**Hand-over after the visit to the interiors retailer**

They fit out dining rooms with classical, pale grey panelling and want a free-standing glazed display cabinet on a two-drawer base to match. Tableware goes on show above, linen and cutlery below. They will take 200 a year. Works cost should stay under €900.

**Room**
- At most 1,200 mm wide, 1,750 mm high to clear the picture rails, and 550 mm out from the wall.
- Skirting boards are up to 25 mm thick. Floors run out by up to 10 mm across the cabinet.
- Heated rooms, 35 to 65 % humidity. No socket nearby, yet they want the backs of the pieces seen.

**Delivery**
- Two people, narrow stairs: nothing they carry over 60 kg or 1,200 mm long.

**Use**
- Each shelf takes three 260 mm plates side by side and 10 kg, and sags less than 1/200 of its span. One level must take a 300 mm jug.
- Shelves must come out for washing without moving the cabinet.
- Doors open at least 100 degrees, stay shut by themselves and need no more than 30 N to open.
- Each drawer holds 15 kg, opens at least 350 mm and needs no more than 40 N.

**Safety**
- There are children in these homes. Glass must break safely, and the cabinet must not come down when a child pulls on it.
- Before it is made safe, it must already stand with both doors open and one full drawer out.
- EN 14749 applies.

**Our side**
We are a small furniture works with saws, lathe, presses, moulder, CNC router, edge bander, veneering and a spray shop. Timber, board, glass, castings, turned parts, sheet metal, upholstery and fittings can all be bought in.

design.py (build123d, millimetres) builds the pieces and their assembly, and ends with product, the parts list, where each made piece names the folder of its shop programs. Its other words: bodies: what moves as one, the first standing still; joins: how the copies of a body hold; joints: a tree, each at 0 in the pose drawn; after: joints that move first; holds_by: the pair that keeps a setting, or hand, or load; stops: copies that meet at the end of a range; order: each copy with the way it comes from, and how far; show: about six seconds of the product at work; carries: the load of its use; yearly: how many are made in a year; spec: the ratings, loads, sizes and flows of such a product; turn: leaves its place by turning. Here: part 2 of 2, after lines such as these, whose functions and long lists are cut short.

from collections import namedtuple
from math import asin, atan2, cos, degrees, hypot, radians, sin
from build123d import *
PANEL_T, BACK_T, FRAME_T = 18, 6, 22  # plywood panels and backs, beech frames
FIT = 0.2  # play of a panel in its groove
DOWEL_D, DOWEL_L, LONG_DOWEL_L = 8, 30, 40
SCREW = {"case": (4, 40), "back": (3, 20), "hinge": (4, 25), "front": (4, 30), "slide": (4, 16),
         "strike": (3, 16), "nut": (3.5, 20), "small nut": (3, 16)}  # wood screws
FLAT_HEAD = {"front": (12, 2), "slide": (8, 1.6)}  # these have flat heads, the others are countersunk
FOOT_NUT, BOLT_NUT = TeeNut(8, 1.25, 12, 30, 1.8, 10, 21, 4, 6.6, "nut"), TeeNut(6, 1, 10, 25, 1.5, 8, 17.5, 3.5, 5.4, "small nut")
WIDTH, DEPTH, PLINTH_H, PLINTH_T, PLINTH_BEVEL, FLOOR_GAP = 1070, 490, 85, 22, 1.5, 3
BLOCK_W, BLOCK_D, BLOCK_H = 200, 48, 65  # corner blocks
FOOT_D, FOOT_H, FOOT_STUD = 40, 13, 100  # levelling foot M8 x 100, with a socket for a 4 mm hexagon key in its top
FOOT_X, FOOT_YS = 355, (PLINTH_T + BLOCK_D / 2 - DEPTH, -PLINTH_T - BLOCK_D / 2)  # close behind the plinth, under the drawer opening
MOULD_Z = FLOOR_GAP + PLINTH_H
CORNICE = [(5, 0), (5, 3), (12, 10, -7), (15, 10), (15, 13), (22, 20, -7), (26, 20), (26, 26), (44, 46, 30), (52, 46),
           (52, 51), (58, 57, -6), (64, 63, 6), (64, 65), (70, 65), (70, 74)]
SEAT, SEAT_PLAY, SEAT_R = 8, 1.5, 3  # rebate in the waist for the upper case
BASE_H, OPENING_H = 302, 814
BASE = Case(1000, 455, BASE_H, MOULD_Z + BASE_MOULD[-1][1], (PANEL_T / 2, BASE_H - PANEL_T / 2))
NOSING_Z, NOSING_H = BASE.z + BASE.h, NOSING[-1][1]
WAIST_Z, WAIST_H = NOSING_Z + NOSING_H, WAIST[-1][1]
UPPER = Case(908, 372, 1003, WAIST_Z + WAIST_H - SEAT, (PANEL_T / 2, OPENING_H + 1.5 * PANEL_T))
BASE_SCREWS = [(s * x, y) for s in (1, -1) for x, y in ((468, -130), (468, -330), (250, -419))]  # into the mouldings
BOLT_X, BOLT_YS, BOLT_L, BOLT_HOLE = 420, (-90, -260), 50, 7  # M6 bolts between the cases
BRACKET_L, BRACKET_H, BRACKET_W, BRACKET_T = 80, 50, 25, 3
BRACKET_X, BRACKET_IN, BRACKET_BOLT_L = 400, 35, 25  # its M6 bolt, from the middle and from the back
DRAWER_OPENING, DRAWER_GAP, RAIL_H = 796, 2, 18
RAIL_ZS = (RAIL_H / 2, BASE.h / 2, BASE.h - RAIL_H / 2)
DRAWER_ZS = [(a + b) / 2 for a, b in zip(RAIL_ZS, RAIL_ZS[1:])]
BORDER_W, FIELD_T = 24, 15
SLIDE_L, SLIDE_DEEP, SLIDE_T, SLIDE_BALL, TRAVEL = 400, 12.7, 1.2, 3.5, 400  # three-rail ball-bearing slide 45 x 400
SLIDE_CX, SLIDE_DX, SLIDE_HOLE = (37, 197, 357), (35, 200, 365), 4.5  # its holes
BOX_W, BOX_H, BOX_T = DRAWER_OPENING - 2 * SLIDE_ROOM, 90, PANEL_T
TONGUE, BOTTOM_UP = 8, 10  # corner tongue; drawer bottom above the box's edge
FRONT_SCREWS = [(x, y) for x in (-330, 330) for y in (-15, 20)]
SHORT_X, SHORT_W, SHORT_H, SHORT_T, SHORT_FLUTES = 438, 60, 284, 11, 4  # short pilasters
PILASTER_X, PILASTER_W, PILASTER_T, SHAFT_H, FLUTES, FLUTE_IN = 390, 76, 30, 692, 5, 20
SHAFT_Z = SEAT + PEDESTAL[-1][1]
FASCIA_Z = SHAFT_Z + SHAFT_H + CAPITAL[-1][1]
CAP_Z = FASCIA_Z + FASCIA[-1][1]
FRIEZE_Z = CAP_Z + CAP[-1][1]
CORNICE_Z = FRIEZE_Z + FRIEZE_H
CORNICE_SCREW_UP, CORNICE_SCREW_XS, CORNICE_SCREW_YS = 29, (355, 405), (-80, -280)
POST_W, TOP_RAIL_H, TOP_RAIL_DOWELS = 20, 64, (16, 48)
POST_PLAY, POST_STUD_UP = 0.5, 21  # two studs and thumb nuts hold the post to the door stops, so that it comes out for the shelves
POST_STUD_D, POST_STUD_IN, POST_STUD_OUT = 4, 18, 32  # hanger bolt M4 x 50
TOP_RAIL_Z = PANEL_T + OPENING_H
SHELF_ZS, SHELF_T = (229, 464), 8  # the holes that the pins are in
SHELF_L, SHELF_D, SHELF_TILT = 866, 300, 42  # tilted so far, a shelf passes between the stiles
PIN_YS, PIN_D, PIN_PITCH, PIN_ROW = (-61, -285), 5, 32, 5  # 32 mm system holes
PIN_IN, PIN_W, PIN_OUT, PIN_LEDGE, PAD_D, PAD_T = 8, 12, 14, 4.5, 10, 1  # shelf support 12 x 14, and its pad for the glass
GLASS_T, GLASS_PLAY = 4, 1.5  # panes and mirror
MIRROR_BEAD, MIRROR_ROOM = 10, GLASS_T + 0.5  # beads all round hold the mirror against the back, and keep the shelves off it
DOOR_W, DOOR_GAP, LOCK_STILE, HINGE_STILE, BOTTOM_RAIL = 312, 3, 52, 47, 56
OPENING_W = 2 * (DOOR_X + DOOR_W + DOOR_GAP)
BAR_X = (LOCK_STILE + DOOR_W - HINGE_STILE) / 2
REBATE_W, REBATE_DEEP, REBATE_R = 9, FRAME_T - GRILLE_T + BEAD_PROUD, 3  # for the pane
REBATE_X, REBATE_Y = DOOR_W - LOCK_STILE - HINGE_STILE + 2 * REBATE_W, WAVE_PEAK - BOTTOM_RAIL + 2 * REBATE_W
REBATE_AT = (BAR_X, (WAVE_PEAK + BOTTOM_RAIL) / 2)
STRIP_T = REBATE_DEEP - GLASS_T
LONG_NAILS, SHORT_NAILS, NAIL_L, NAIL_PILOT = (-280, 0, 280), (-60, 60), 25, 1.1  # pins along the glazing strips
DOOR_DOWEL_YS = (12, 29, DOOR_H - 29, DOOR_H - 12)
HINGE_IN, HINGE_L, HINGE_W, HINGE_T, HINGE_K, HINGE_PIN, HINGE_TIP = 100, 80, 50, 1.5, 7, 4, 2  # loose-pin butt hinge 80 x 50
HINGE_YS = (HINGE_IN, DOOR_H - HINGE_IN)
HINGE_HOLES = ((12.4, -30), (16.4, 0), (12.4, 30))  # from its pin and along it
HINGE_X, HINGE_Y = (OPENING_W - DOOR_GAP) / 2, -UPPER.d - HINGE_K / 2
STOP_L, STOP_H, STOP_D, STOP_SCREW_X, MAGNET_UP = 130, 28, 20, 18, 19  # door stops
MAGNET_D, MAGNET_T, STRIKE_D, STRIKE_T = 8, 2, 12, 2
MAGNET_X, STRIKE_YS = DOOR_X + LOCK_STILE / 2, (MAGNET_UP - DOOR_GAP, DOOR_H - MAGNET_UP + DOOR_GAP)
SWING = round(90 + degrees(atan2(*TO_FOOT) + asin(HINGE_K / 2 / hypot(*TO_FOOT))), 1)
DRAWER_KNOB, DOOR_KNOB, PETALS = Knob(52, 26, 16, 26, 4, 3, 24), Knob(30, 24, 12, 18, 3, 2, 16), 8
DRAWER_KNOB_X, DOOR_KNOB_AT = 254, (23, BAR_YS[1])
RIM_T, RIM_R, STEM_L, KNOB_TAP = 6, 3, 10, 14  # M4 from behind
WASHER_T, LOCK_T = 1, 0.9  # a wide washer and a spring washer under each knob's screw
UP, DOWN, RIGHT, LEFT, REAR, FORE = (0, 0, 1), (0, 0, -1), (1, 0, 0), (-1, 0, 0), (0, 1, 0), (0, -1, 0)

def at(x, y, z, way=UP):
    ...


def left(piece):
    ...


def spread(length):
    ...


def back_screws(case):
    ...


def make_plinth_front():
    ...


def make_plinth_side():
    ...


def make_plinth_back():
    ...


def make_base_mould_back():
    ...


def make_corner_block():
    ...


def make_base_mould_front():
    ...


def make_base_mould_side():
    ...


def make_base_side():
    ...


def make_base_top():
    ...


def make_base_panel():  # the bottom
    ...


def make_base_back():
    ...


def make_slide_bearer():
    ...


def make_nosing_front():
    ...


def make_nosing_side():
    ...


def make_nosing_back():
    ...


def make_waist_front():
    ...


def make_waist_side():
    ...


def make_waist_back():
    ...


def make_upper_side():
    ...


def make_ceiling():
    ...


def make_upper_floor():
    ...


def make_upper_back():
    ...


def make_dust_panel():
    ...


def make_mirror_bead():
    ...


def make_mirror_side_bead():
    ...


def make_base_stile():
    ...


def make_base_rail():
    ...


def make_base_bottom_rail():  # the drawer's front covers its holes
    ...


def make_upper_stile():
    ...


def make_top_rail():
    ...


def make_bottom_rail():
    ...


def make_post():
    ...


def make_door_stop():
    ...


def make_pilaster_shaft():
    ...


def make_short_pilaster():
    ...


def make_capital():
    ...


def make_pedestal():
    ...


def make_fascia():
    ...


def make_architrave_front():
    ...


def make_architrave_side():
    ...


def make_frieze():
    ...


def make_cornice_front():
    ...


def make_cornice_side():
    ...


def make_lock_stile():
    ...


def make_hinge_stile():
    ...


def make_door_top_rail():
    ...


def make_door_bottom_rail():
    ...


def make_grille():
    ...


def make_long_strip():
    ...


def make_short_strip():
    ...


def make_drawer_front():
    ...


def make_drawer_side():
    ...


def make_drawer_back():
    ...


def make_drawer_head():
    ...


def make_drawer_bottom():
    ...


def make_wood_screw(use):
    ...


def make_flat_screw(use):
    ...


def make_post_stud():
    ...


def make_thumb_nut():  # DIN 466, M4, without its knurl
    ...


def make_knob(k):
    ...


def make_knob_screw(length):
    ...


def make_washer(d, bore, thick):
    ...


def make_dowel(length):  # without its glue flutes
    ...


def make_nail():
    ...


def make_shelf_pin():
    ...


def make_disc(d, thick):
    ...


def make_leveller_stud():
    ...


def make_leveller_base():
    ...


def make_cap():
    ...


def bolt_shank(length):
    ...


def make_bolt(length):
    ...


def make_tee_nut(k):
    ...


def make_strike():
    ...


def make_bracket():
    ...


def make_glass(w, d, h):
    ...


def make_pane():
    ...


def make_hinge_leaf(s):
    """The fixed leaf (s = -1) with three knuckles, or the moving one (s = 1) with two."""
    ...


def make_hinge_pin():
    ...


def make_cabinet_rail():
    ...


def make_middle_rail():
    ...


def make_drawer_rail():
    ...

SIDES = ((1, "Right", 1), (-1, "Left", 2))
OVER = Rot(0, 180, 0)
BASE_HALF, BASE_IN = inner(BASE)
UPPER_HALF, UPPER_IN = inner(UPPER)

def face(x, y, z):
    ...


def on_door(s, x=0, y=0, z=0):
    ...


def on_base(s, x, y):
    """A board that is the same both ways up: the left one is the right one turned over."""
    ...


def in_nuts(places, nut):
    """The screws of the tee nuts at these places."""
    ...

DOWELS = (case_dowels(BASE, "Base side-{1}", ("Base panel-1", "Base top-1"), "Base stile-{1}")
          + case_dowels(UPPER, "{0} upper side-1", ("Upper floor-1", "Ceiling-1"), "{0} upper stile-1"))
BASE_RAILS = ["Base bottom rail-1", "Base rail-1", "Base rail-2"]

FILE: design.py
LONG_DOWELS = [row for s, hand, n in SIDES for row in
               [(at(s * DRAWER_OPENING / 2, FRAME_T / 2 - BASE.d, BASE.z + z, RIGHT), f"Base stile-{n}", name) for name, z in zip(BASE_RAILS, RAIL_ZS)]
               + [(at(s * OPENING_W / 2, FRAME_T / 2 - UPPER.d, UPPER.z + z, RIGHT), f"{hand} upper stile-1", name)
                  for z, name in [(PANEL_T / 2, "Bottom rail-1")] + [(TOP_RAIL_Z + y, "Top rail-1") for y in TOP_RAIL_DOWELS]]
               + [(on_door(s, x, y, FRAME_T / 2) * Rot(0, 90, 0), f"{hand} {name} stile-1", f"{hand} door top rail-1" if y > BOTTOM_RAIL else f"Door bottom rail-{n}")
                  for x, name in ((LOCK_STILE, "lock"), (DOOR_W - HINGE_STILE, "hinge")) for y in DOOR_DOWEL_YS]]
FEET = [Pos(s * FOOT_X, y, 0) * Rot(0, 0, 90 - s * 90) for s in (1, -1) for y in FOOT_YS]
BOLTS = [(s * BOLT_X, y) for s in (1, -1) for y in BOLT_YS]
STOPS = [Pos(0, -UPPER_IN, UPPER.z + PANEL_T), Pos(0, -UPPER_IN, UPPER.z + TOP_RAIL_Z) * OVER]
POST_STUDS = [p * at(0, 0, POST_STUD_UP, REAR) for p in STOPS]
BRACKETS = [Pos(s * BRACKET_X, 0, UPPER.z + UPPER.h + PANEL_T) for s in (1, -1)]
FOOT_NUTS = [p * Pos(0, 0, MOULD_Z - BLOCK_H) * OVER for p in FEET]
BOLT_NUTS = [Pos(x, y, WAIST_Z) * Rot(0, 0, 180 * (x < 0)) * OVER for x, y in BOLTS] + [p * Pos(0, -BRACKET_IN, -PANEL_T) * OVER for p in BRACKETS]
BEADS = Pos(0, -BACK_T - MIRROR_ROOM, UPPER.z + PANEL_T)
SHELVES = [Pos(0, sum(PIN_YS) / 2, UPPER.z + z + PIN_LEDGE + PAD_T) for z in SHELF_ZS]
PINS = [Plane((s * UPPER_HALF, y, UPPER.z + z), (0, -s, 0), (-s, 0, 0)).location for s in (1, -1) for z in SHELF_ZS for y in PIN_YS]
DRAWERS = [Pos(0, -BASE_IN, BASE.z + z) for z in DRAWER_ZS]
SLIDES = [Plane((s * DRAWER_OPENING / 2, -BASE_IN, BASE.z + z), FORE, (-s, 0, 0)).location for z in DRAWER_ZS for s in (1, -1)]
LEAVES = {leaf: [Plane((s * (HINGE_X - leaf * HINGE_K / 2), HINGE_Y, on_door(s, y=y).position.Z), (0, leaf, 0), (s * leaf, 0, 0)).location
                 for s in (1, -1) for y in HINGE_YS] for leaf in (-1, 1)}
STRIKES = [on_door(s, LOCK_STILE / 2, y) * OVER for s in (1, -1) for y in STRIKE_YS]
KNOB_BACKS = [on_door(s, *DOOR_KNOB_AT) * OVER for s in (1, -1)] + [p * at(s * DRAWER_KNOB_X, BOX_T, 0, REAR) for p in DRAWERS for s in (1, -1)]
LONG_STRIPS = [on_door(s, *REBATE_AT) * Rot(0, 0, a) * Pos(0, REBATE_X / 2, 0) for s in (1, -1) for a in (-90, 90)]
SHORT_STRIPS = [on_door(s, *REBATE_AT) * Rot(0, 0, a) * Pos(0, REBATE_Y / 2, 0) for s in (1, -1) for a in (180, 0)]
NAILS = [p * at(x, -REBATE_W, STRIP_T / 2, FORE) for places, xs in ((LONG_STRIPS, LONG_NAILS), (SHORT_STRIPS, SHORT_NAILS)) for p in places for x in xs]

if __name__ == "__main__":
    screw = {use: make_flat_screw(use) if use in FLAT_HEAD else make_wood_screw(use) for use in SCREW}
    plinth_side, corner_block, mould_side, base_side = make_plinth_side(), make_corner_block(), make_base_mould_side(), make_base_side()
    bearer, base_stile, base_rail, nosing_side = make_slide_bearer(), make_base_stile(), make_base_rail(), make_nosing_side()
    short_pilaster, waist_side, upper_side, upper_stile = make_short_pilaster(), make_waist_side(), make_upper_side(), make_upper_stile()
    pedestal, shaft, capital, cap_side, cornice_side = make_pedestal(), make_pilaster_shaft(), make_capital(), make_architrave_side(), make_cornice_side()
    lock_stile, hinge_stile, door_top, door_bottom = make_lock_stile(), make_hinge_stile(), make_door_top_rail(), make_door_bottom_rail()
    grille, long_strip, short_strip, door_knob, stop = make_grille(), make_long_strip(), make_short_strip(), make_knob(DOOR_KNOB), make_door_stop()
    front, head, back, wall, bottom = make_drawer_front(), make_drawer_head(), make_drawer_back(), make_drawer_side(), make_drawer_bottom()
    drawer_knob, cabinet_rail, middle_rail, drawer_rail = make_knob(DRAWER_KNOB), make_cabinet_rail(), make_middle_rail(), make_drawer_rail()
    fixed_leaf, moving_leaf, hinge_pin = make_hinge_leaf(-1), make_hinge_leaf(1), make_hinge_pin()
    dowel, long_dowel, nail, pin, magnet, strike = make_dowel(DOWEL_L), make_dowel(LONG_DOWEL_L), make_nail(), make_shelf_pin(), make_disc(MAGNET_D, MAGNET_T), make_strike()
    stud, glide, tee_nut, cap = make_leveller_stud(), make_leveller_base(), make_tee_nut(FOOT_NUT), make_cap()
    bolt, bolt_nut, bracket, bracket_bolt = make_bolt(BOLT_L), make_tee_nut(BOLT_NUT), make_bracket(), make_bolt(BRACKET_BOLT_L)
    door_screw, drawer_screw = make_knob_screw(30), make_knob_screw(45)
    washer, lock_washer = make_washer(12, 4.3, WASHER_T), make_washer(7.6, 4.6, LOCK_T)
    pane = make_pane()
    post_stud, thumb_nut, bead, side_bead = make_post_stud(), make_thumb_nut(), make_mirror_bead(), make_mirror_side_bead()
    shelf, pad = make_glass(SHELF_L, SHELF_D, SHELF_T), make_disc(PAD_D, PAD_T)
    assembly = Compound(children=[
        Pos(0, -DEPTH, FLOOR_GAP) * make_plinth_front(),  # Plinth front
        Pos(WIDTH / 2, 0, FLOOR_GAP) * plinth_side,  # Plinth side-1
        Pos(-WIDTH / 2, 0, MOULD_Z) * OVER * plinth_side,  # Plinth side-2
        Pos(0, 0, FLOOR_GAP) * make_plinth_back(),  # Plinth back
        *[p * Pos(0, 0, MOULD_Z - BLOCK_H) * corner_block for p in FEET],  # Corner block
        *[p * tee_nut for p in FOOT_NUTS],  # Tee nut
        *[p * screw["nut"] for p in in_nuts(FOOT_NUTS, FOOT_NUT)],  # Nut screw
        *[p * Pos(0, 0, FOOT_H) * stud for p in FEET],  # Leveller stud
        *[p * Pos(0, 0, FOOT_H) * glide for p in FEET],  # Leveller base
        *[p * Pos(0, 0, BASE.z + PANEL_T) * cap for p in FEET],  # Cover cap

        Pos(0, -BASE.d, MOULD_Z) * make_base_mould_front(),  # Base mould front
        Pos(BASE.w / 2, 0, MOULD_Z) * mould_side,  # Right base mould
        Pos(-BASE.w / 2, 0, MOULD_Z) * left(mould_side),  # Left base mould
        Pos(0, 0, MOULD_Z) * make_base_mould_back(),  # Base mould back

        Pos(0, 0, BASE.z + BASE.levels[0]) * make_base_panel(),  # Base panel
        Pos(0, 0, BASE.z + BASE.levels[1]) * OVER * make_base_top(),  # Base top
        *[on_base(s, 0, 0) * Pos(x, y, PANEL_T) * screw["case"] for s in (1, -1) for x, y in BASE_SCREWS],  # Base screw
        *[on_base(s, BASE_HALF, 0) * base_side for s in (1, -1)],  # Base side
        *[on_base(s, DRAWER_OPENING / 2, 0) * bearer for s in (1, -1)],  # Slide bearer
        *[on_base(s, DRAWER_OPENING / 2, -BASE_IN) * face(0, 0, 0) * base_stile for s in (1, -1)],  # Base stile
        face(0, -BASE_IN, BASE.z) * make_base_bottom_rail(),  # Base bottom rail
        *[face(0, -BASE_IN, BASE.z + z - RAIL_H / 2) * base_rail for z in RAIL_ZS[1:]],  # Base rail
        *[face(s * SHORT_X, -BASE.d, BASE.z) * short_pilaster for s in (1, -1)],  # Short pilaster
        Pos(0, 0, BASE.z) * make_base_back(),  # Base back
        Pos(0, -BASE.d, NOSING_Z) * make_nosing_front(),  # Nosing front
        Pos(BASE.w / 2, 0, NOSING_Z) * nosing_side,  # Right nosing
        Pos(-BASE.w / 2, 0, NOSING_Z) * left(nosing_side),  # Left nosing
        Pos(0, 0, NOSING_Z) * make_nosing_back(),  # Nosing back
        Pos(0, -BASE.d, WAIST_Z) * make_waist_front(),  # Waist front
        Pos(BASE.w / 2, 0, WAIST_Z) * waist_side,  # Right waist
        Pos(-BASE.w / 2, 0, WAIST_Z) * left(waist_side),  # Left waist
        Pos(0, 0, WAIST_Z) * make_waist_back(),  # Waist back
        *[p * bolt_nut for p in BOLT_NUTS],  # Small tee nut
        *[p * screw["small nut"] for p in in_nuts(BOLT_NUTS, BOLT_NUT)],  # Small nut screw
        *[Pos(x, y, UPPER.z + PANEL_T) * bolt for x, y in BOLTS],  # Bolt
        Pos(0, 0, UPPER.z + UPPER.levels[0]) * make_upper_floor(),  # Upper floor
        Pos(0, 0, UPPER.z + UPPER.levels[1]) * OVER * make_ceiling(),  # Ceiling
        Pos(UPPER_HALF, 0, UPPER.z) * upper_side,  # Right upper side
        Pos(-UPPER_HALF, 0, UPPER.z) * left(upper_side),  # Left upper side
        face(OPENING_W / 2, -UPPER_IN, UPPER.z) * upper_stile,  # Right upper stile
        face(-OPENING_W / 2, -UPPER_IN, UPPER.z) * left(upper_stile),  # Left upper stile
        face(0, -UPPER_IN, UPPER.z) * make_bottom_rail(),  # Bottom rail
        face(0, -UPPER_IN, UPPER.z + TOP_RAIL_Z) * make_top_rail(),  # Top rail
        face(0, -UPPER_IN, UPPER.z + PANEL_T) * make_post(),  # Post
        *[p * post_stud for p in POST_STUDS],  # Post stud
        *[p * Pos(0, 0, STOP_D) * thumb_nut for p in POST_STUDS],  # Thumb nut
        *[p * stop for p in STOPS],  # Door stop
        *[p * Pos(s * STOP_SCREW_X, STOP_D / 2, STOP_H) * screw["case"] for p in STOPS for s in (1, -1)],  # Stop screw
        *[at(s * MAGNET_X, -UPPER_IN, on_door(s, y=y).position.Z, REAR) * magnet for s in (1, -1) for y in STRIKE_YS],  # Magnet
        *[Pos(s * PILASTER_X, -UPPER.d, UPPER.z + SEAT) * pedestal for s in (1, -1)],  # Pedestal
        *[face(s * PILASTER_X, -UPPER.d, UPPER.z + SHAFT_Z) * shaft for s in (1, -1)],  # Pilaster shaft
        *[Pos(s * PILASTER_X, -UPPER.d, UPPER.z + SHAFT_Z + SHAFT_H) * capital for s in (1, -1)],  # Capital
        Pos(0, -UPPER.d, UPPER.z + FASCIA_Z) * make_fascia(),  # Fascia
        Pos(0, -UPPER.d, UPPER.z + CAP_Z) * make_architrave_front(),  # Architrave front
        Pos(UPPER.w / 2, 0, UPPER.z + CAP_Z) * cap_side,  # Right architrave
        Pos(-UPPER.w / 2, 0, UPPER.z + CAP_Z) * left(cap_side),  # Left architrave
        Pos(0, -UPPER.d, UPPER.z + FRIEZE_Z) * make_frieze(),  # Frieze
        Pos(0, -UPPER.d, UPPER.z + CORNICE_Z) * make_cornice_front(),  # Cornice front
        Pos(UPPER.w / 2, 0, UPPER.z + CORNICE_Z) * cornice_side,  # Right cornice
        Pos(-UPPER.w / 2, 0, UPPER.z + CORNICE_Z) * left(cornice_side),  # Left cornice
        *[at(s * x, -UPPER_IN, UPPER.z + CORNICE_Z + CORNICE_SCREW_UP, REAR) * screw["case"] for s in (1, -1) for x in CORNICE_SCREW_XS],  # Cornice screw
        *[at(s * UPPER_HALF, y, UPPER.z + CORNICE_Z + CORNICE_SCREW_UP, (-s, 0, 0)) * screw["case"] for s in (1, -1) for y in CORNICE_SCREW_YS],  # Cornice screw
        Pos(0, 0, UPPER.z + UPPER.h) * make_dust_panel(),  # Dust panel
        *[Pos(s * (UPPER.w - PANEL_T) / 2, -y, UPPER.z + UPPER.h + PANEL_T) * screw["case"] for s in (1, -1) for y in spread(UPPER_IN)],  # Top screw
        *[p * bracket for p in BRACKETS],  # Wall bracket
        *[p * Pos(0, -BRACKET_IN, BRACKET_T) * bracket_bolt for p in BRACKETS],  # Bracket screw
        Pos(0, 0, UPPER.z) * make_upper_back(),  # Upper back
        *[at(x, y, case.z + z, REAR) * screw["back"] for case in (BASE, UPPER) for x, y, z in back_screws(case)],  # Back screw
        Pos(0, -BACK_T - GLASS_T / 2, UPPER.z + PANEL_T) * make_glass(2 * (UPPER_HALF - GLASS_PLAY), GLASS_T, OPENING_H - 2 * GLASS_PLAY),  # Mirror
        *[BEADS * Pos(0, 0, z) * bead for z in (0, OPENING_H - MIRROR_BEAD)],  # Mirror bead
        *[BEADS * Pos(s * (UPPER_HALF - MIRROR_BEAD / 2), 0, MIRROR_BEAD) * side_bead for s in (1, -1)],  # Mirror side bead
        *[p * pin for p in PINS],  # Shelf pin
        *[p * at(0, PIN_LEDGE, PIN_OUT / 2 + 1, REAR) * pad for p in PINS],  # Shelf pad
        *[p * shelf for p in SHELVES],  # Shelf
        *[p * dowel for p, *_ in DOWELS],  # Dowel
        *[p * long_dowel for p, *_ in LONG_DOWELS],  # Long dowel
        on_door(1) * lock_stile,  # Right lock stile
        on_door(-1) * left(lock_stile),  # Left lock stile
        on_door(1) * hinge_stile,  # Right hinge stile
        on_door(-1) * left(hinge_stile),  # Left hinge stile
        on_door(1) * door_top,  # Right door top rail
        on_door(-1) * left(door_top),  # Left door top rail
        *[on_door(s, BAR_X) * Pos(-BAR_X, 0, 0) * door_bottom for s in (1, -1)],  # Door bottom rail
        on_door(1) * grille,  # Right grille
        on_door(-1) * left(grille),  # Left grille
        *[on_door(s, *REBATE_AT, STRIP_T) * pane for s in (1, -1)],  # Pane
        *[p * long_strip for p in LONG_STRIPS],  # Long strip
        *[p * short_strip for p in SHORT_STRIPS],  # Short strip
        *[p * nail for p in NAILS],  # Nail
        *[on_door(s, *DOOR_KNOB_AT, FRAME_T) * door_knob for s in (1, -1)],  # Door knob
        *[p * Pos(0, 0, WASHER_T + LOCK_T) * door_screw for p in KNOB_BACKS[:2]],  # Door knob screw
        *[p * strike for p in STRIKES],  # Strike
        *[p * screw["strike"] for p in STRIKES],  # Strike screw
        *[p * fixed_leaf for p in LEAVES[-1]],  # Fixed leaf
        *[p * moving_leaf for p in LEAVES[1]],  # Moving leaf
        *[Pos(s * HINGE_X, HINGE_Y, on_door(s, y=y + HINGE_L / 2).position.Z) * hinge_pin for s in (1, -1) for y in HINGE_YS],  # Hinge pin
        *[p * Pos(s * x, y, HINGE_T + 0.3) * screw["hinge"] for s in (-1, 1) for p in LEAVES[s] for x, y in HINGE_HOLES],  # Hinge screw
        *[p * face(0, 0, 0) * front for p in DRAWERS],  # Drawer front
        *[p * face(0, 0, 0) * OVER * head for p in DRAWERS],  # Drawer head
        *[p * face(0, SLIDE_L, 0) * back for p in DRAWERS],  # Drawer back
        *[p * Pos(s * BOX_W / 2, SLIDE_L / 2, 0) * Rot(0, 0, -s * 90) * face(0, 0, 0) * wall for p in DRAWERS for s in (1, -1)],  # Drawer side
        *[p * Pos(0, SLIDE_L / 2, BOTTOM_UP - BOX_H / 2 - FIT / 2) * bottom for p in DRAWERS],  # Drawer bottom
        *[p * at(x, BOX_T, z, REAR) * screw["front"] for p in DRAWERS for x, z in FRONT_SCREWS],  # Front screw
        *[p * face(s * DRAWER_KNOB_X, -FIELD_T, 0) * drawer_knob for p in DRAWERS for s in (1, -1)],  # Drawer knob
        *[p * Pos(0, 0, WASHER_T + LOCK_T) * drawer_screw for p in KNOB_BACKS[2:]],  # Drawer knob screw
        *[p * washer for p in KNOB_BACKS],  # Washer
        *[p * Pos(0, 0, WASHER_T) * lock_washer for p in KNOB_BACKS],  # Lock washer
        *[p * cabinet_rail for p in SLIDES],  # Cabinet rail
        *[p * middle_rail for p in SLIDES],  # Middle rail
        *[p * drawer_rail for p in SLIDES],  # Drawer rail
        *[p * Pos(-x, 0, SLIDE_T) * screw["slide"] for p in SLIDES for x in SLIDE_CX],  # Slide screw
        *[p * at(-x, 0, SLIDE_DEEP - SLIDE_T, DOWN) * screw["slide"] for p in SLIDES for x in SLIDE_DX],  # Slide screw
    ])


def copies(name, first=1, last=None):
    return [f"{name}-{n}" for n in range(first, (last or first) + 1)]


def share(name, n, each=1):
    """The copies that belong to door, drawer or side n."""
    return copies(name, each * (n - 1) + 1, each * n)


def put(names, way, travel=60):
    return {"put": names.split(", ") if isinstance(names, str) else names, "from": list(way), "travel": travel}


def reach_in(names, *moves):
    """These go in through the doors' opening."""
    return {"put": names, "path": [*moves, [0, -DEPTH, 0]]}


def glue(piece, others):
    return [[piece, other, "glue"] for other in others.split(", ")]


PEGS = [(f"{name}-{n}", a, b) for name, rows in (("Dowel", DOWELS), ("Long dowel", LONG_DOWELS)) for n, (_, a, b) in enumerate(rows, 1)]


def pegs(piece, name):
    return [peg for peg, onto, _ in PEGS if onto == piece and peg.startswith(name)]


def dowelled(piece, way, name="Dowel"):
    return [put(pegs(piece, name), way), put(piece, way)]


def door_copies(hand, n):
    return ([f"{hand} {name}-1" for name in ("lock stile", "hinge stile", "door top rail", "grille")]
            + [f"{name}-{n}" for name in ("Door bottom rail", "Pane", "Door knob", "Door knob screw", "Washer", "Lock washer")]
            + [copy for name in ("Long strip", "Short strip", "Strike", "Strike screw", "Moving leaf") for copy in share(name, n, 2)]
            + share("Nail", n, 6) + share("Nail", n + 3, 4) + share("Hinge screw", n + 2, 6)
            + pegs(f"{hand} lock stile-1", "Long") + pegs(f"{hand} hinge stile-1", "Long"))


def door_steps(s, hand, n):
    return [{"put": [f"{hand} door top rail-1", f"Door bottom rail-{n}"]},
            *dowelled(f"{hand} lock stile-1", (-s, 0, 0), "Long"), *dowelled(f"{hand} hinge stile-1", (s, 0, 0), "Long"),
            put(f"{hand} grille-1", FORE), put(f"Pane-{n}", REAR), put(share("Long strip", n, 2), REAR), put(share("Short strip", n, 2), REAR),
            put(copies("Nail", 6 * n - 5, 6 * n - 3), LEFT, 25), put(copies("Nail", 6 * n - 2, 6 * n), RIGHT, 25),
            put(copies("Nail", 4 * n + 9, 4 * n + 10), UP, 25), put(copies("Nail", 4 * n + 11, 4 * n + 12), DOWN, 25),
            put(f"Door knob-{n}", FORE), *[put(f"{name}-{n}", REAR) for name in ("Washer", "Lock washer", "Door knob screw")],
            put(share("Strike", n, 2), REAR), put(share("Strike screw", n, 2), REAR),
            put(share("Moving leaf", n, 2), (s, 0, 0)), put(share("Hinge screw", n + 2, 6), (s, 0, 0))]


def drawer_steps(n):
    return [{"put": [f"Drawer bottom-{n}"]}, put(f"Drawer head-{n}", FORE), put(f"Drawer back-{n}", REAR),
            *[step for k, way in ((2 * n - 1, RIGHT), (2 * n, LEFT))
              for step in (put(f"Drawer side-{k}", way), put(f"Drawer rail-{k}", way), put(share("Slide screw", k + 4, 3), way))],
            put(f"Drawer front-{n}", FORE), put(share("Front screw", n, 4), REAR),
            put(share("Drawer knob", n, 2), FORE), *[put(share(name, n + 1, 2), REAR) for name in ("Washer", "Lock washer")],
            put(share("Drawer knob screw", n, 2), REAR)]


def nutted(piece, n):
    """A piece with the nth pair of small tee nuts screwed under it."""
    return {"group": piece, "steps": [{"put": [f"{piece}-1"]}, put(share("Small tee nut", n, 2), DOWN), put(share("Small nut screw", n, 6), DOWN)]}


def shelf_step(n):
    """A shelf comes in from the front with its right end high, and is turned level over the supports."""
    top, tilt = SHELVES[n - 1].position + Vector(0, 0, SHELF_T), radians(SHELF_TILT)
    x = SHELF_L / 2 - min(SHELF_L, (UPPER.z + TOP_RAIL_Z - top.Z - 1) / sin(tilt))
    return {"put": [f"Shelf-{n}"], "turn": {"at": [x, top.Y, top.Z], "axis": list(FORE), "angle": SHELF_TILT},
            "path": [[x * (cos(tilt) - 1) - SHELF_T * sin(tilt) / 2, 0, 0], [0, -DEPTH, 0]]}


def support_steps(s, *numbers):
    return [step for k in numbers for step in (
        {"group": f"support {k}", "steps": [{"put": [f"Shelf pin-{k}"]}, put(f"Shelf pad-{k}", UP)]}, reach_in([f"@support {k}"], [-s * 200, 0, 0]))]


def slide(name, on, n):
    return {"name": name, "type": "slide", "on": on, "moves": name, "at": list(DRAWERS[n - 1].position), "axis": list(FORE), "range": [0, TRAVEL / 2]}


def drawn(level, out):
    return {f"{level} {name}": out / 2 for name in ("right slide", "left slide", "drawer")}


def made(names, material, finish="#c9cbc5 paint"):  # cases, doors and fronts are lacquered once glued up, not piece by piece
    return {name: {"folder": name.lower().replace(" ", "_"), "material": material, "finish": finish} for name in names.split(", ")}


def both(names):
    return ", ".join(f"{hand} {name}" for name in names.split(", ") for hand in ("Right", "Left"))


def bought(name, material, finish, grams, **more):
    return {"bought": name, "material": material, "finish": finish, "grams": grams, **more}


def thread(male, d, pitch, z0, z1):
    return [{"male": male, "d": d, "pitch": pitch, "from": [0, 0, z0], "to": [0, 0, z1]}]


def bought_nut(k, grams):
    return bought(f"screw-on tee nut M{k.m} x {k.length}, flange {k.flange}, steel", "mild steel", "zinc steel", grams,
                  threads=thread(False, k.m, k.pitch, k.t - k.length, k.t))


def bought_bolt(length, grams):
    return bought(f"furniture connector bolt M6 x {length}, 4 mm hex socket, zinc steel", "zinc steel", "zinc steel", grams,
                  threads=thread(True, 6, 1, -length, -bolt_shank(length)))


def bought_screw(use, grams):
    return bought("wood screw %g x %g, flat head %g x %g, zinc steel" % (*SCREW[use], *FLAT_HEAD[use]), "zinc steel", "zinc steel", grams,
                  threads=thread(True, SCREW[use][0], -1.8, -SCREW[use][1], 0))


HINGE = "loose-pin butt hinge 80 x 50 x 1.5, flat head, steel, 18 kg a pair"
SLIDE = "ball-bearing drawer slide 45 x 400, full extension, soft-close, 35 kg"
LEVELLER = "levelling foot M8 x 100, 4 mm hex socket in the stud, fixed base 40, 120 kg"
LEVELS = (("lower", 1), ("upper", 2))
product = {
    "name": "Glazed display cabinet",
    "yearly": 200,

    "pieces": {
        **made("Plinth front, Plinth side, Plinth back, Base mould front, Base mould back, Nosing front, Nosing back, Waist front, Waist back, "
               "Fascia, Architrave front, Frieze, Cornice front, Pilaster shaft, Short pilaster, Long strip, Short strip, Mirror bead, Mirror side bead, "
               + both("base mould, nosing, waist, architrave, cornice"), "pine"),
        **made("Base stile, Base rail, Base bottom rail, Bottom rail, Top rail, Post, Door stop, Pedestal, Capital, Door bottom rail, Drawer front, "
               + both("upper stile, lock stile, hinge stile, door top rail"), "beech"),
        **made("Corner block", "beech", "beech"),

        **made("Base panel, Base top, Base side, Base back, Upper floor, Ceiling, Upper back, Dust panel, " + both("upper side"), "plywood"),
        **made("Slide bearer, Drawer head, Drawer back, Drawer side, Drawer bottom", "plywood", "plywood"),
        **made(both("grille"), "MDF"),
        **{name: bought(f"rosette cabinet knob {k.d}, M4, die-cast zinc, chrome plated", "zinc", "chrome", grams, threads=thread(False, 4, 0.7, 0, KNOB_TAP))
           for name, k, grams in (("Door knob", DOOR_KNOB, 46), ("Drawer knob", DRAWER_KNOB, 121))},
        **{f"{name} screw": {"bought": "WOOD %gx%g" % SCREW[name.lower() if name.lower() in SCREW else "case"]}
           for name in "Base, Stop, Cornice, Top, Back, Hinge, Strike, Nut, Small nut".split(", ")},
        "Front screw": bought_screw("front", 4),
        "Slide screw": bought_screw("slide", 1.7),
        "Door knob screw": {"bought": "ISO7045 M4x30"},
        "Drawer knob screw": {"bought": "ISO7045 M4x45"},
        "Magnet": {"bought": "MAGNET 8x2"},
        "Washer": bought("large or penny washer ISO7093 M4, 12 x 1, zinc steel", "mild steel", "zinc steel", 0.77),
        "Lock washer": bought("spring lock washer M4, DIN 127 B, 4.1 x 7.6 x 0.9", "zinc steel", "zinc steel", 0.186),
        "Strike": bought("steel strike disc 12 x 2 for a magnet, countersunk", "mild steel", "nickel", 1.5),
        "Dowel": bought("wood dowel 8 x 30, beech, fluted", "beech", "beech", 1),
        "Long dowel": bought("wood dowel 8 x 40, beech, fluted", "beech", "beech", 1.34),
        "Nail": bought("nail 1.4 x 25, lost head 2.1, steel", "mild steel wire", "bright steel", 0.3),
        "Shelf pin": bought("shelf support with plate, 5 mm pin, 12 x 14, 20 kg", "zamak", "nickel", 6.2),
        "Shelf pad": bought("clear self-adhesive pad 10 x 1 for a glass shelf", "PVC", "clear", 0.1),
        "Wall bracket": bought("adjustable angle bracket 80 x 50 x 25 x 3, both legs slotted, steel", "mild steel", "zinc steel", 64),
        "Bracket screw": bought_bolt(BRACKET_BOLT_L, 6.3),
        "Leveller stud": bought(LEVELLER, "zinc steel", "zinc steel", 42, threads=thread(True, 8, 1.25, 0, FOOT_STUD)),
        "Leveller base": bought(LEVELLER, "PA6", "black plastic", 8),
        "Cover cap": bought("soft cover cap for an 8 mm hole, stem 8.6, head 12", "TPE", "light grey plastic", 0.4),
        "Tee nut": bought_nut(FOOT_NUT, 11.4),
        "Small tee nut": bought_nut(BOLT_NUT, 6.7),
        "Bolt": bought_bolt(BOLT_L, 10.6),
        "Post stud": bought("hanger bolt M4 x 50, zinc steel", "zinc steel", "zinc steel", 4.4,
                            threads=thread(True, POST_STUD_D, -1.8, -POST_STUD_IN, 0) + thread(True, POST_STUD_D, 0.7, 2, POST_STUD_OUT)),
        "Thumb nut": {"bought": "DIN466 M4"},
        **{name: bought(HINGE, "zinc steel", "zinc steel", grams) for name, grams in (("Fixed leaf", 29.8), ("Moving leaf", 26.6), ("Hinge pin", 8.1))},
        **{name: bought(SLIDE, "zinc steel", "zinc steel", grams) for name, grams in (("Cabinet rail", 231), ("Middle rail", 219), ("Drawer rail", 175))},
        "Pane": bought("toughened glass 228 x 720 x 4, corners clipped 2 x 45 deg", "glass", "clear", 1640),
        "Shelf": bought("toughened glass 866 x 300 x 8, polished edges", "glass", "clear", 5200),
        "Mirror": bought("silvered mirror glass 869 x 811 x 4, safety-backed", "glass", "chrome", 7050),
    },
    "bodies": {
        "case": [],
        **{f"{hand.lower()} door": door_copies(hand, n) for s, hand, n in SIDES},
        **{f"{level} drawer": [f"Drawer {name}-{n}" for name in ("front", "head", "back", "bottom")]
           + [copy for name in ("side", "knob", "knob screw", "rail") for copy in share(f"Drawer {name}", n, 2)]
           + share("Washer", n + 1, 2) + share("Lock washer", n + 1, 2) + share("Front screw", n, 4) + share("Slide screw", n + 2, 6) for level, n in LEVELS},
        **{f"{level} {hand.lower()} slide": [f"Middle rail-{2 * n + k - 2}"] for level, n in LEVELS for s, hand, k in SIDES},
    },
    "joins": [
        *[[peg, piece, "glue"] for peg, *pieces in PEGS for piece in pieces],
        *[[a, b, "glue"] for a, b in sorted({(a, b) for _, a, b in PEGS})],
        *[join for s, hand, n in SIDES for join in
          glue(f"Plinth side-{n}", f"Plinth front-1, Plinth back-1, Corner block-{2 * n - 1}, Corner block-{2 * n}, {hand} base mould-1")
          + glue(f"Corner block-{2 * n - 1}", "Plinth front-1, Base mould front-1") + glue(f"Corner block-{2 * n}", f"Plinth back-1, {hand} base mould-1")
          + glue(f"Slide bearer-{n}", f"Base panel-1, Base top-1, Base stile-{n}") + glue(f"Short pilaster-{n}", f"Base stile-{n}")
          + glue(f"{hand} base mould-1", "Base mould front-1")
          + glue(f"{hand} nosing-1", "Nosing front-1, Base top-1") + glue(f"{hand} waist-1", f"Waist front-1, {hand} nosing-1")
          + glue(f"{hand} upper stile-1", f"Pedestal-{n}, Pilaster shaft-{n}, Capital-{n}")
          + glue(f"{hand} upper side-1", f"{hand} architrave-1, {hand} cornice-1, Dust panel-1, Mirror side bead-{n}")
          + glue(f"{hand} cornice-1", "Cornice front-1, Dust panel-1")
          + glue(f"{hand} grille-1", f"{hand} lock stile-1, {hand} hinge stile-1, {hand} door top rail-1, Door bottom rail-{n}")
          + glue(f"Pane-{n}", f"{hand} lock stile-1, {hand} hinge stile-1")  # dabs of clear silicone keep it centred in the rebate
          + glue(f"Door stop-{n}", f"Magnet-{n}, Magnet-{n + 2}")
          + [join for k in (2 * n - 1, 2 * n) for join in glue(f"Drawer side-{k}", f"Drawer head-{n}, Drawer back-{n}, Drawer bottom-{n}")]
          + glue(f"Drawer bottom-{n}", f"Drawer head-{n}, Drawer back-{n}")
          + [[f"Shelf-{n}", pad, "rests"] for pad in share("Shelf pad", n, 2) + share("Shelf pad", n + 2, 2)]],
        *[[f"Shelf pad-{k}", f"Shelf pin-{k}", "glue"] for k in range(1, len(PINS) + 1)],
        *glue("Base mould front-1", "Plinth front-1"), *glue("Base mould back-1", "Plinth back-1"),
        *glue("Base panel-1", "Base bottom rail-1"), *glue("Base top-1", "Base rail-2, Nosing front-1, Nosing back-1"),
        *glue("Waist front-1", "Nosing front-1"), *glue("Waist back-1", "Nosing back-1"),
        *glue("Upper floor-1", "Bottom rail-1, Door stop-1, Mirror bead-1"), *glue("Ceiling-1", "Top rail-1, Door stop-2, Mirror bead-2"),
        *glue("Top rail-1", "Fascia-1, Architrave front-1"), *glue("Frieze-1", "Architrave front-1, Cornice front-1"), *glue("Cornice front-1", "Dust panel-1"),
        *glue("Mirror-1", "Upper back-1"),  # dabs of neutral silicone keep it flat; it stands on the floor of the case
        *[[cap, piece, "press"] for cap, piece in zip(copies("Cover cap", 1, 4), ["Base bottom rail-1", "Base panel-1"] * 2)],
    ],
    "joints": [  # the levellers (3 down, 12 up) and the shelves (five heights) are set once, and stand fixed here
        # Two magnets hold each door, at top and bottom; the upper one is named
        *[{"name": f"{hand.lower()} door", "type": "hinge", "on": "case", "moves": f"{hand.lower()} door", "at": [s * HINGE_X, HINGE_Y, UPPER.z],
           "axis": [0, 0, s], "range": [0, SWING], "holds_by": [f"Magnet-{2 * n}", f"Strike-{2 * n}"]} for s, hand, n in SIDES],
        # A spring inside each slide draws its drawer home and keeps it there, and its catch lifts to let the drawer right out
        *[joint for level, n in LEVELS for joint in (
            slide(f"{level} right slide", "case", n), slide(f"{level} drawer", f"{level} right slide", n),
            {**slide(f"{level} left slide", "case", n), "after": {f"{level} drawer": TRAVEL / 2}})],
    ],
    "stops": [stop for s, hand, n in SIDES for stop in (
        {"joint": f"{hand.lower()} door", "at": 0, "between": [f"{hand} lock stile-1", "Door stop-1"]},
        {"joint": f"{hand.lower()} door", "at": SWING, "between": [f"{hand} hinge stile-1", f"Pedestal-{n}"]})]
    + [stop for level, n in LEVELS for stop in (
        {"joint": f"{level} drawer", "at": 0, "between": [f"Drawer front-{n}", f"Cabinet rail-{2 * n - 1}"]},
        {"joint": f"{level} drawer", "at": TRAVEL / 2, "between": [f"Drawer rail-{2 * n - 1}", f"Middle rail-{2 * n - 1}"]},
        {"joint": f"{level} right slide", "at": TRAVEL / 2, "between": [f"Middle rail-{2 * n - 1}", f"Cabinet rail-{2 * n - 1}"]})],
    "order": [
        {"put": ["Plinth front-1"]}, put("Plinth side-1", RIGHT), put("Plinth side-2", LEFT), put("Plinth back-1", REAR),
        put(copies("Corner block", 1, 4), UP, 100), put(copies("Tee nut", 1, 4), DOWN), put(copies("Nut screw", 1, 12), DOWN),
        *[put(f"Leveller stud-{k}, Leveller base-{k}", DOWN, 120) for k in range(1, len(FEET) + 1)],
        put("Base mould front-1, Base mould back-1", UP), put("Right base mould-1, Left base mould-1", UP),
        put("Base panel-1", UP), put(share("Base screw", 1, 6), UP), put(copies("Slide bearer", 1, 2), UP),
        nutted("Right waist", 1), nutted("Left waist", 2), nutted("Dust panel", 3),
        {"group": "base top", "steps": [
            {"put": ["Base top-1"]}, put("Nosing front-1, Nosing back-1", UP), put("Right nosing-1, Left nosing-1", UP), put(share("Base screw", 2, 6), DOWN),
            put("Waist front-1, Waist back-1", UP), put("@Right waist", UP), put("@Left waist", UP)]},
        put("@base top", UP), *dowelled("Base side-1", RIGHT), *dowelled("Base side-2", LEFT),
        {"group": "base frame", "steps": [{"put": BASE_RAILS}, *dowelled("Base stile-1", RIGHT, "Long"), *dowelled("Base stile-2", LEFT, "Long")]},
        put(pegs("Base stile-1", "Dowel") + pegs("Base stile-2", "Dowel"), FORE), put("@base frame", FORE, 100),
        put(copies("Short pilaster", 1, 2), FORE), put("Base back-1", REAR), put(share("Back screw", 1, 10), REAR),
        # The base is lacquered before its slides go in
        *[step for k, way in enumerate((LEFT, RIGHT, LEFT, RIGHT), 1)
          for step in (put(f"Cabinet rail-{k}, Middle rail-{k}", FORE, 460), put(share("Slide screw", k, 3), way))],
        put(copies("Cover cap", 1, 4), UP, 20),
        {"group": "face frame", "steps": [{"put": ["Bottom rail-1", "Top rail-1"]},
                                          *dowelled("Right upper stile-1", RIGHT, "Long"), *dowelled("Left upper stile-1", LEFT, "Long")]},
        {"group": "upper case", "steps": [
            {"put": ["Upper floor-1", "Ceiling-1"]}, *dowelled("Right upper side-1", RIGHT), *dowelled("Left upper side-1", LEFT),
            put(pegs("Right upper stile-1", "Dowel") + pegs("Left upper stile-1", "Dowel"), FORE), put("@face frame", FORE),
            put("Door stop-1", UP), put(share("Stop screw", 1, 2), UP), put("Door stop-2", DOWN), put(share("Stop screw", 2, 2), DOWN),
            *[put(copies(name, 1, 2), FORE) for name in ("Pedestal", "Pilaster shaft", "Capital")],
            *[put(f"{name}-1", FORE) for name in ("Fascia", "Architrave front", "Frieze", "Cornice front")], put(share("Cornice screw", 1, 4), REAR),
            *[step for s, hand, n in SIDES for step in (put(f"{hand} architrave-1, {hand} cornice-1", (s, 0, 0)), put(share("Cornice screw", n + 2, 2), (-s, 0, 0)))],
            put("@Dust panel", UP), put(copies("Top screw", 1, 6), UP),
            put(copies("Mirror bead", 1, 2), REAR), put(copies("Mirror side bead", 1, 2), REAR), put(copies("Magnet", 1, 4), FORE),
            put("Mirror-1", REAR), put("Upper back-1", REAR), put(share("Back screw", 2, 10), REAR)]},
        *[{"group": f"{hand} door", "steps": door_steps(s, hand, n)} for s, hand, n in SIDES],
        put("@upper case", UP), *[reach_in(share("Bolt", n, 2), [0, 0, 60], [-s * 200, 0, 0]) for s, hand, n in SIDES],
        put(copies("Wall bracket", 1, 2), UP), put(copies("Bracket screw", 1, 2), UP),
        # The shelves travel apart and go in on site, while the post is out
        *support_steps(1, 1, 2), *support_steps(-1, 5, 6), shelf_step(1), *support_steps(1, 3, 4), shelf_step(2), *support_steps(-1, 7, 8),
        {"group": "post", "steps": [{"put": ["Post-1"]}, put(copies("Post stud", 1, 2), REAR)]},
        put("@post", FORE), reach_in(copies("Thumb nut", 1, 2), [0, 40, 0], [150, 0, 0]),
        *[step for s, hand, n in SIDES for step in (
            put(share("Fixed leaf", n, 2), (-s, 0, 0)), put(share("Hinge screw", n, 6), (-s, 0, 0)),
            {**put(f"@{hand} door", FORE), "turn": {"at": [s * HINGE_X, HINGE_Y, UPPER.z], "axis": [0, 0, s], "angle": 90}},
            put(share("Hinge pin", n, 2), UP, HINGE_L))],
        *[step for level, n in LEVELS for step in ({"group": f"{level} drawer", "steps": drawer_steps(n)}, put(f"@{level} drawer", FORE, 460))],
    ],
    "show": [
        {"move": {"right door": 100, "left door": 100}, "seconds": 1.6},
        {"move": drawn("upper", 240), "seconds": 1},
        {"move": drawn("upper", 0) | drawn("lower", TRAVEL), "seconds": 1.2},
        {"move": drawn("lower", 0), "seconds": 1},
        {"move": {"right door": 0, "left door": 0}, "seconds": 1.5},
    ],
    "carries": [{"on": [f"Shelf-{n}"], "newtons": 100} for n in (1, 2)] + [{"on": [f"Drawer bottom-{n}"], "newtons": 150} for n in (1, 2)],
    "spec": {"size": [WIDTH, DEPTH, UPPER.z + CORNICE_Z + CORNICE[-1][1] + BRACKET_H],
             "loads": [{"joint": "right door", "newtons": 150}, {"joint": "upper drawer", "newtons": 200}]},
}
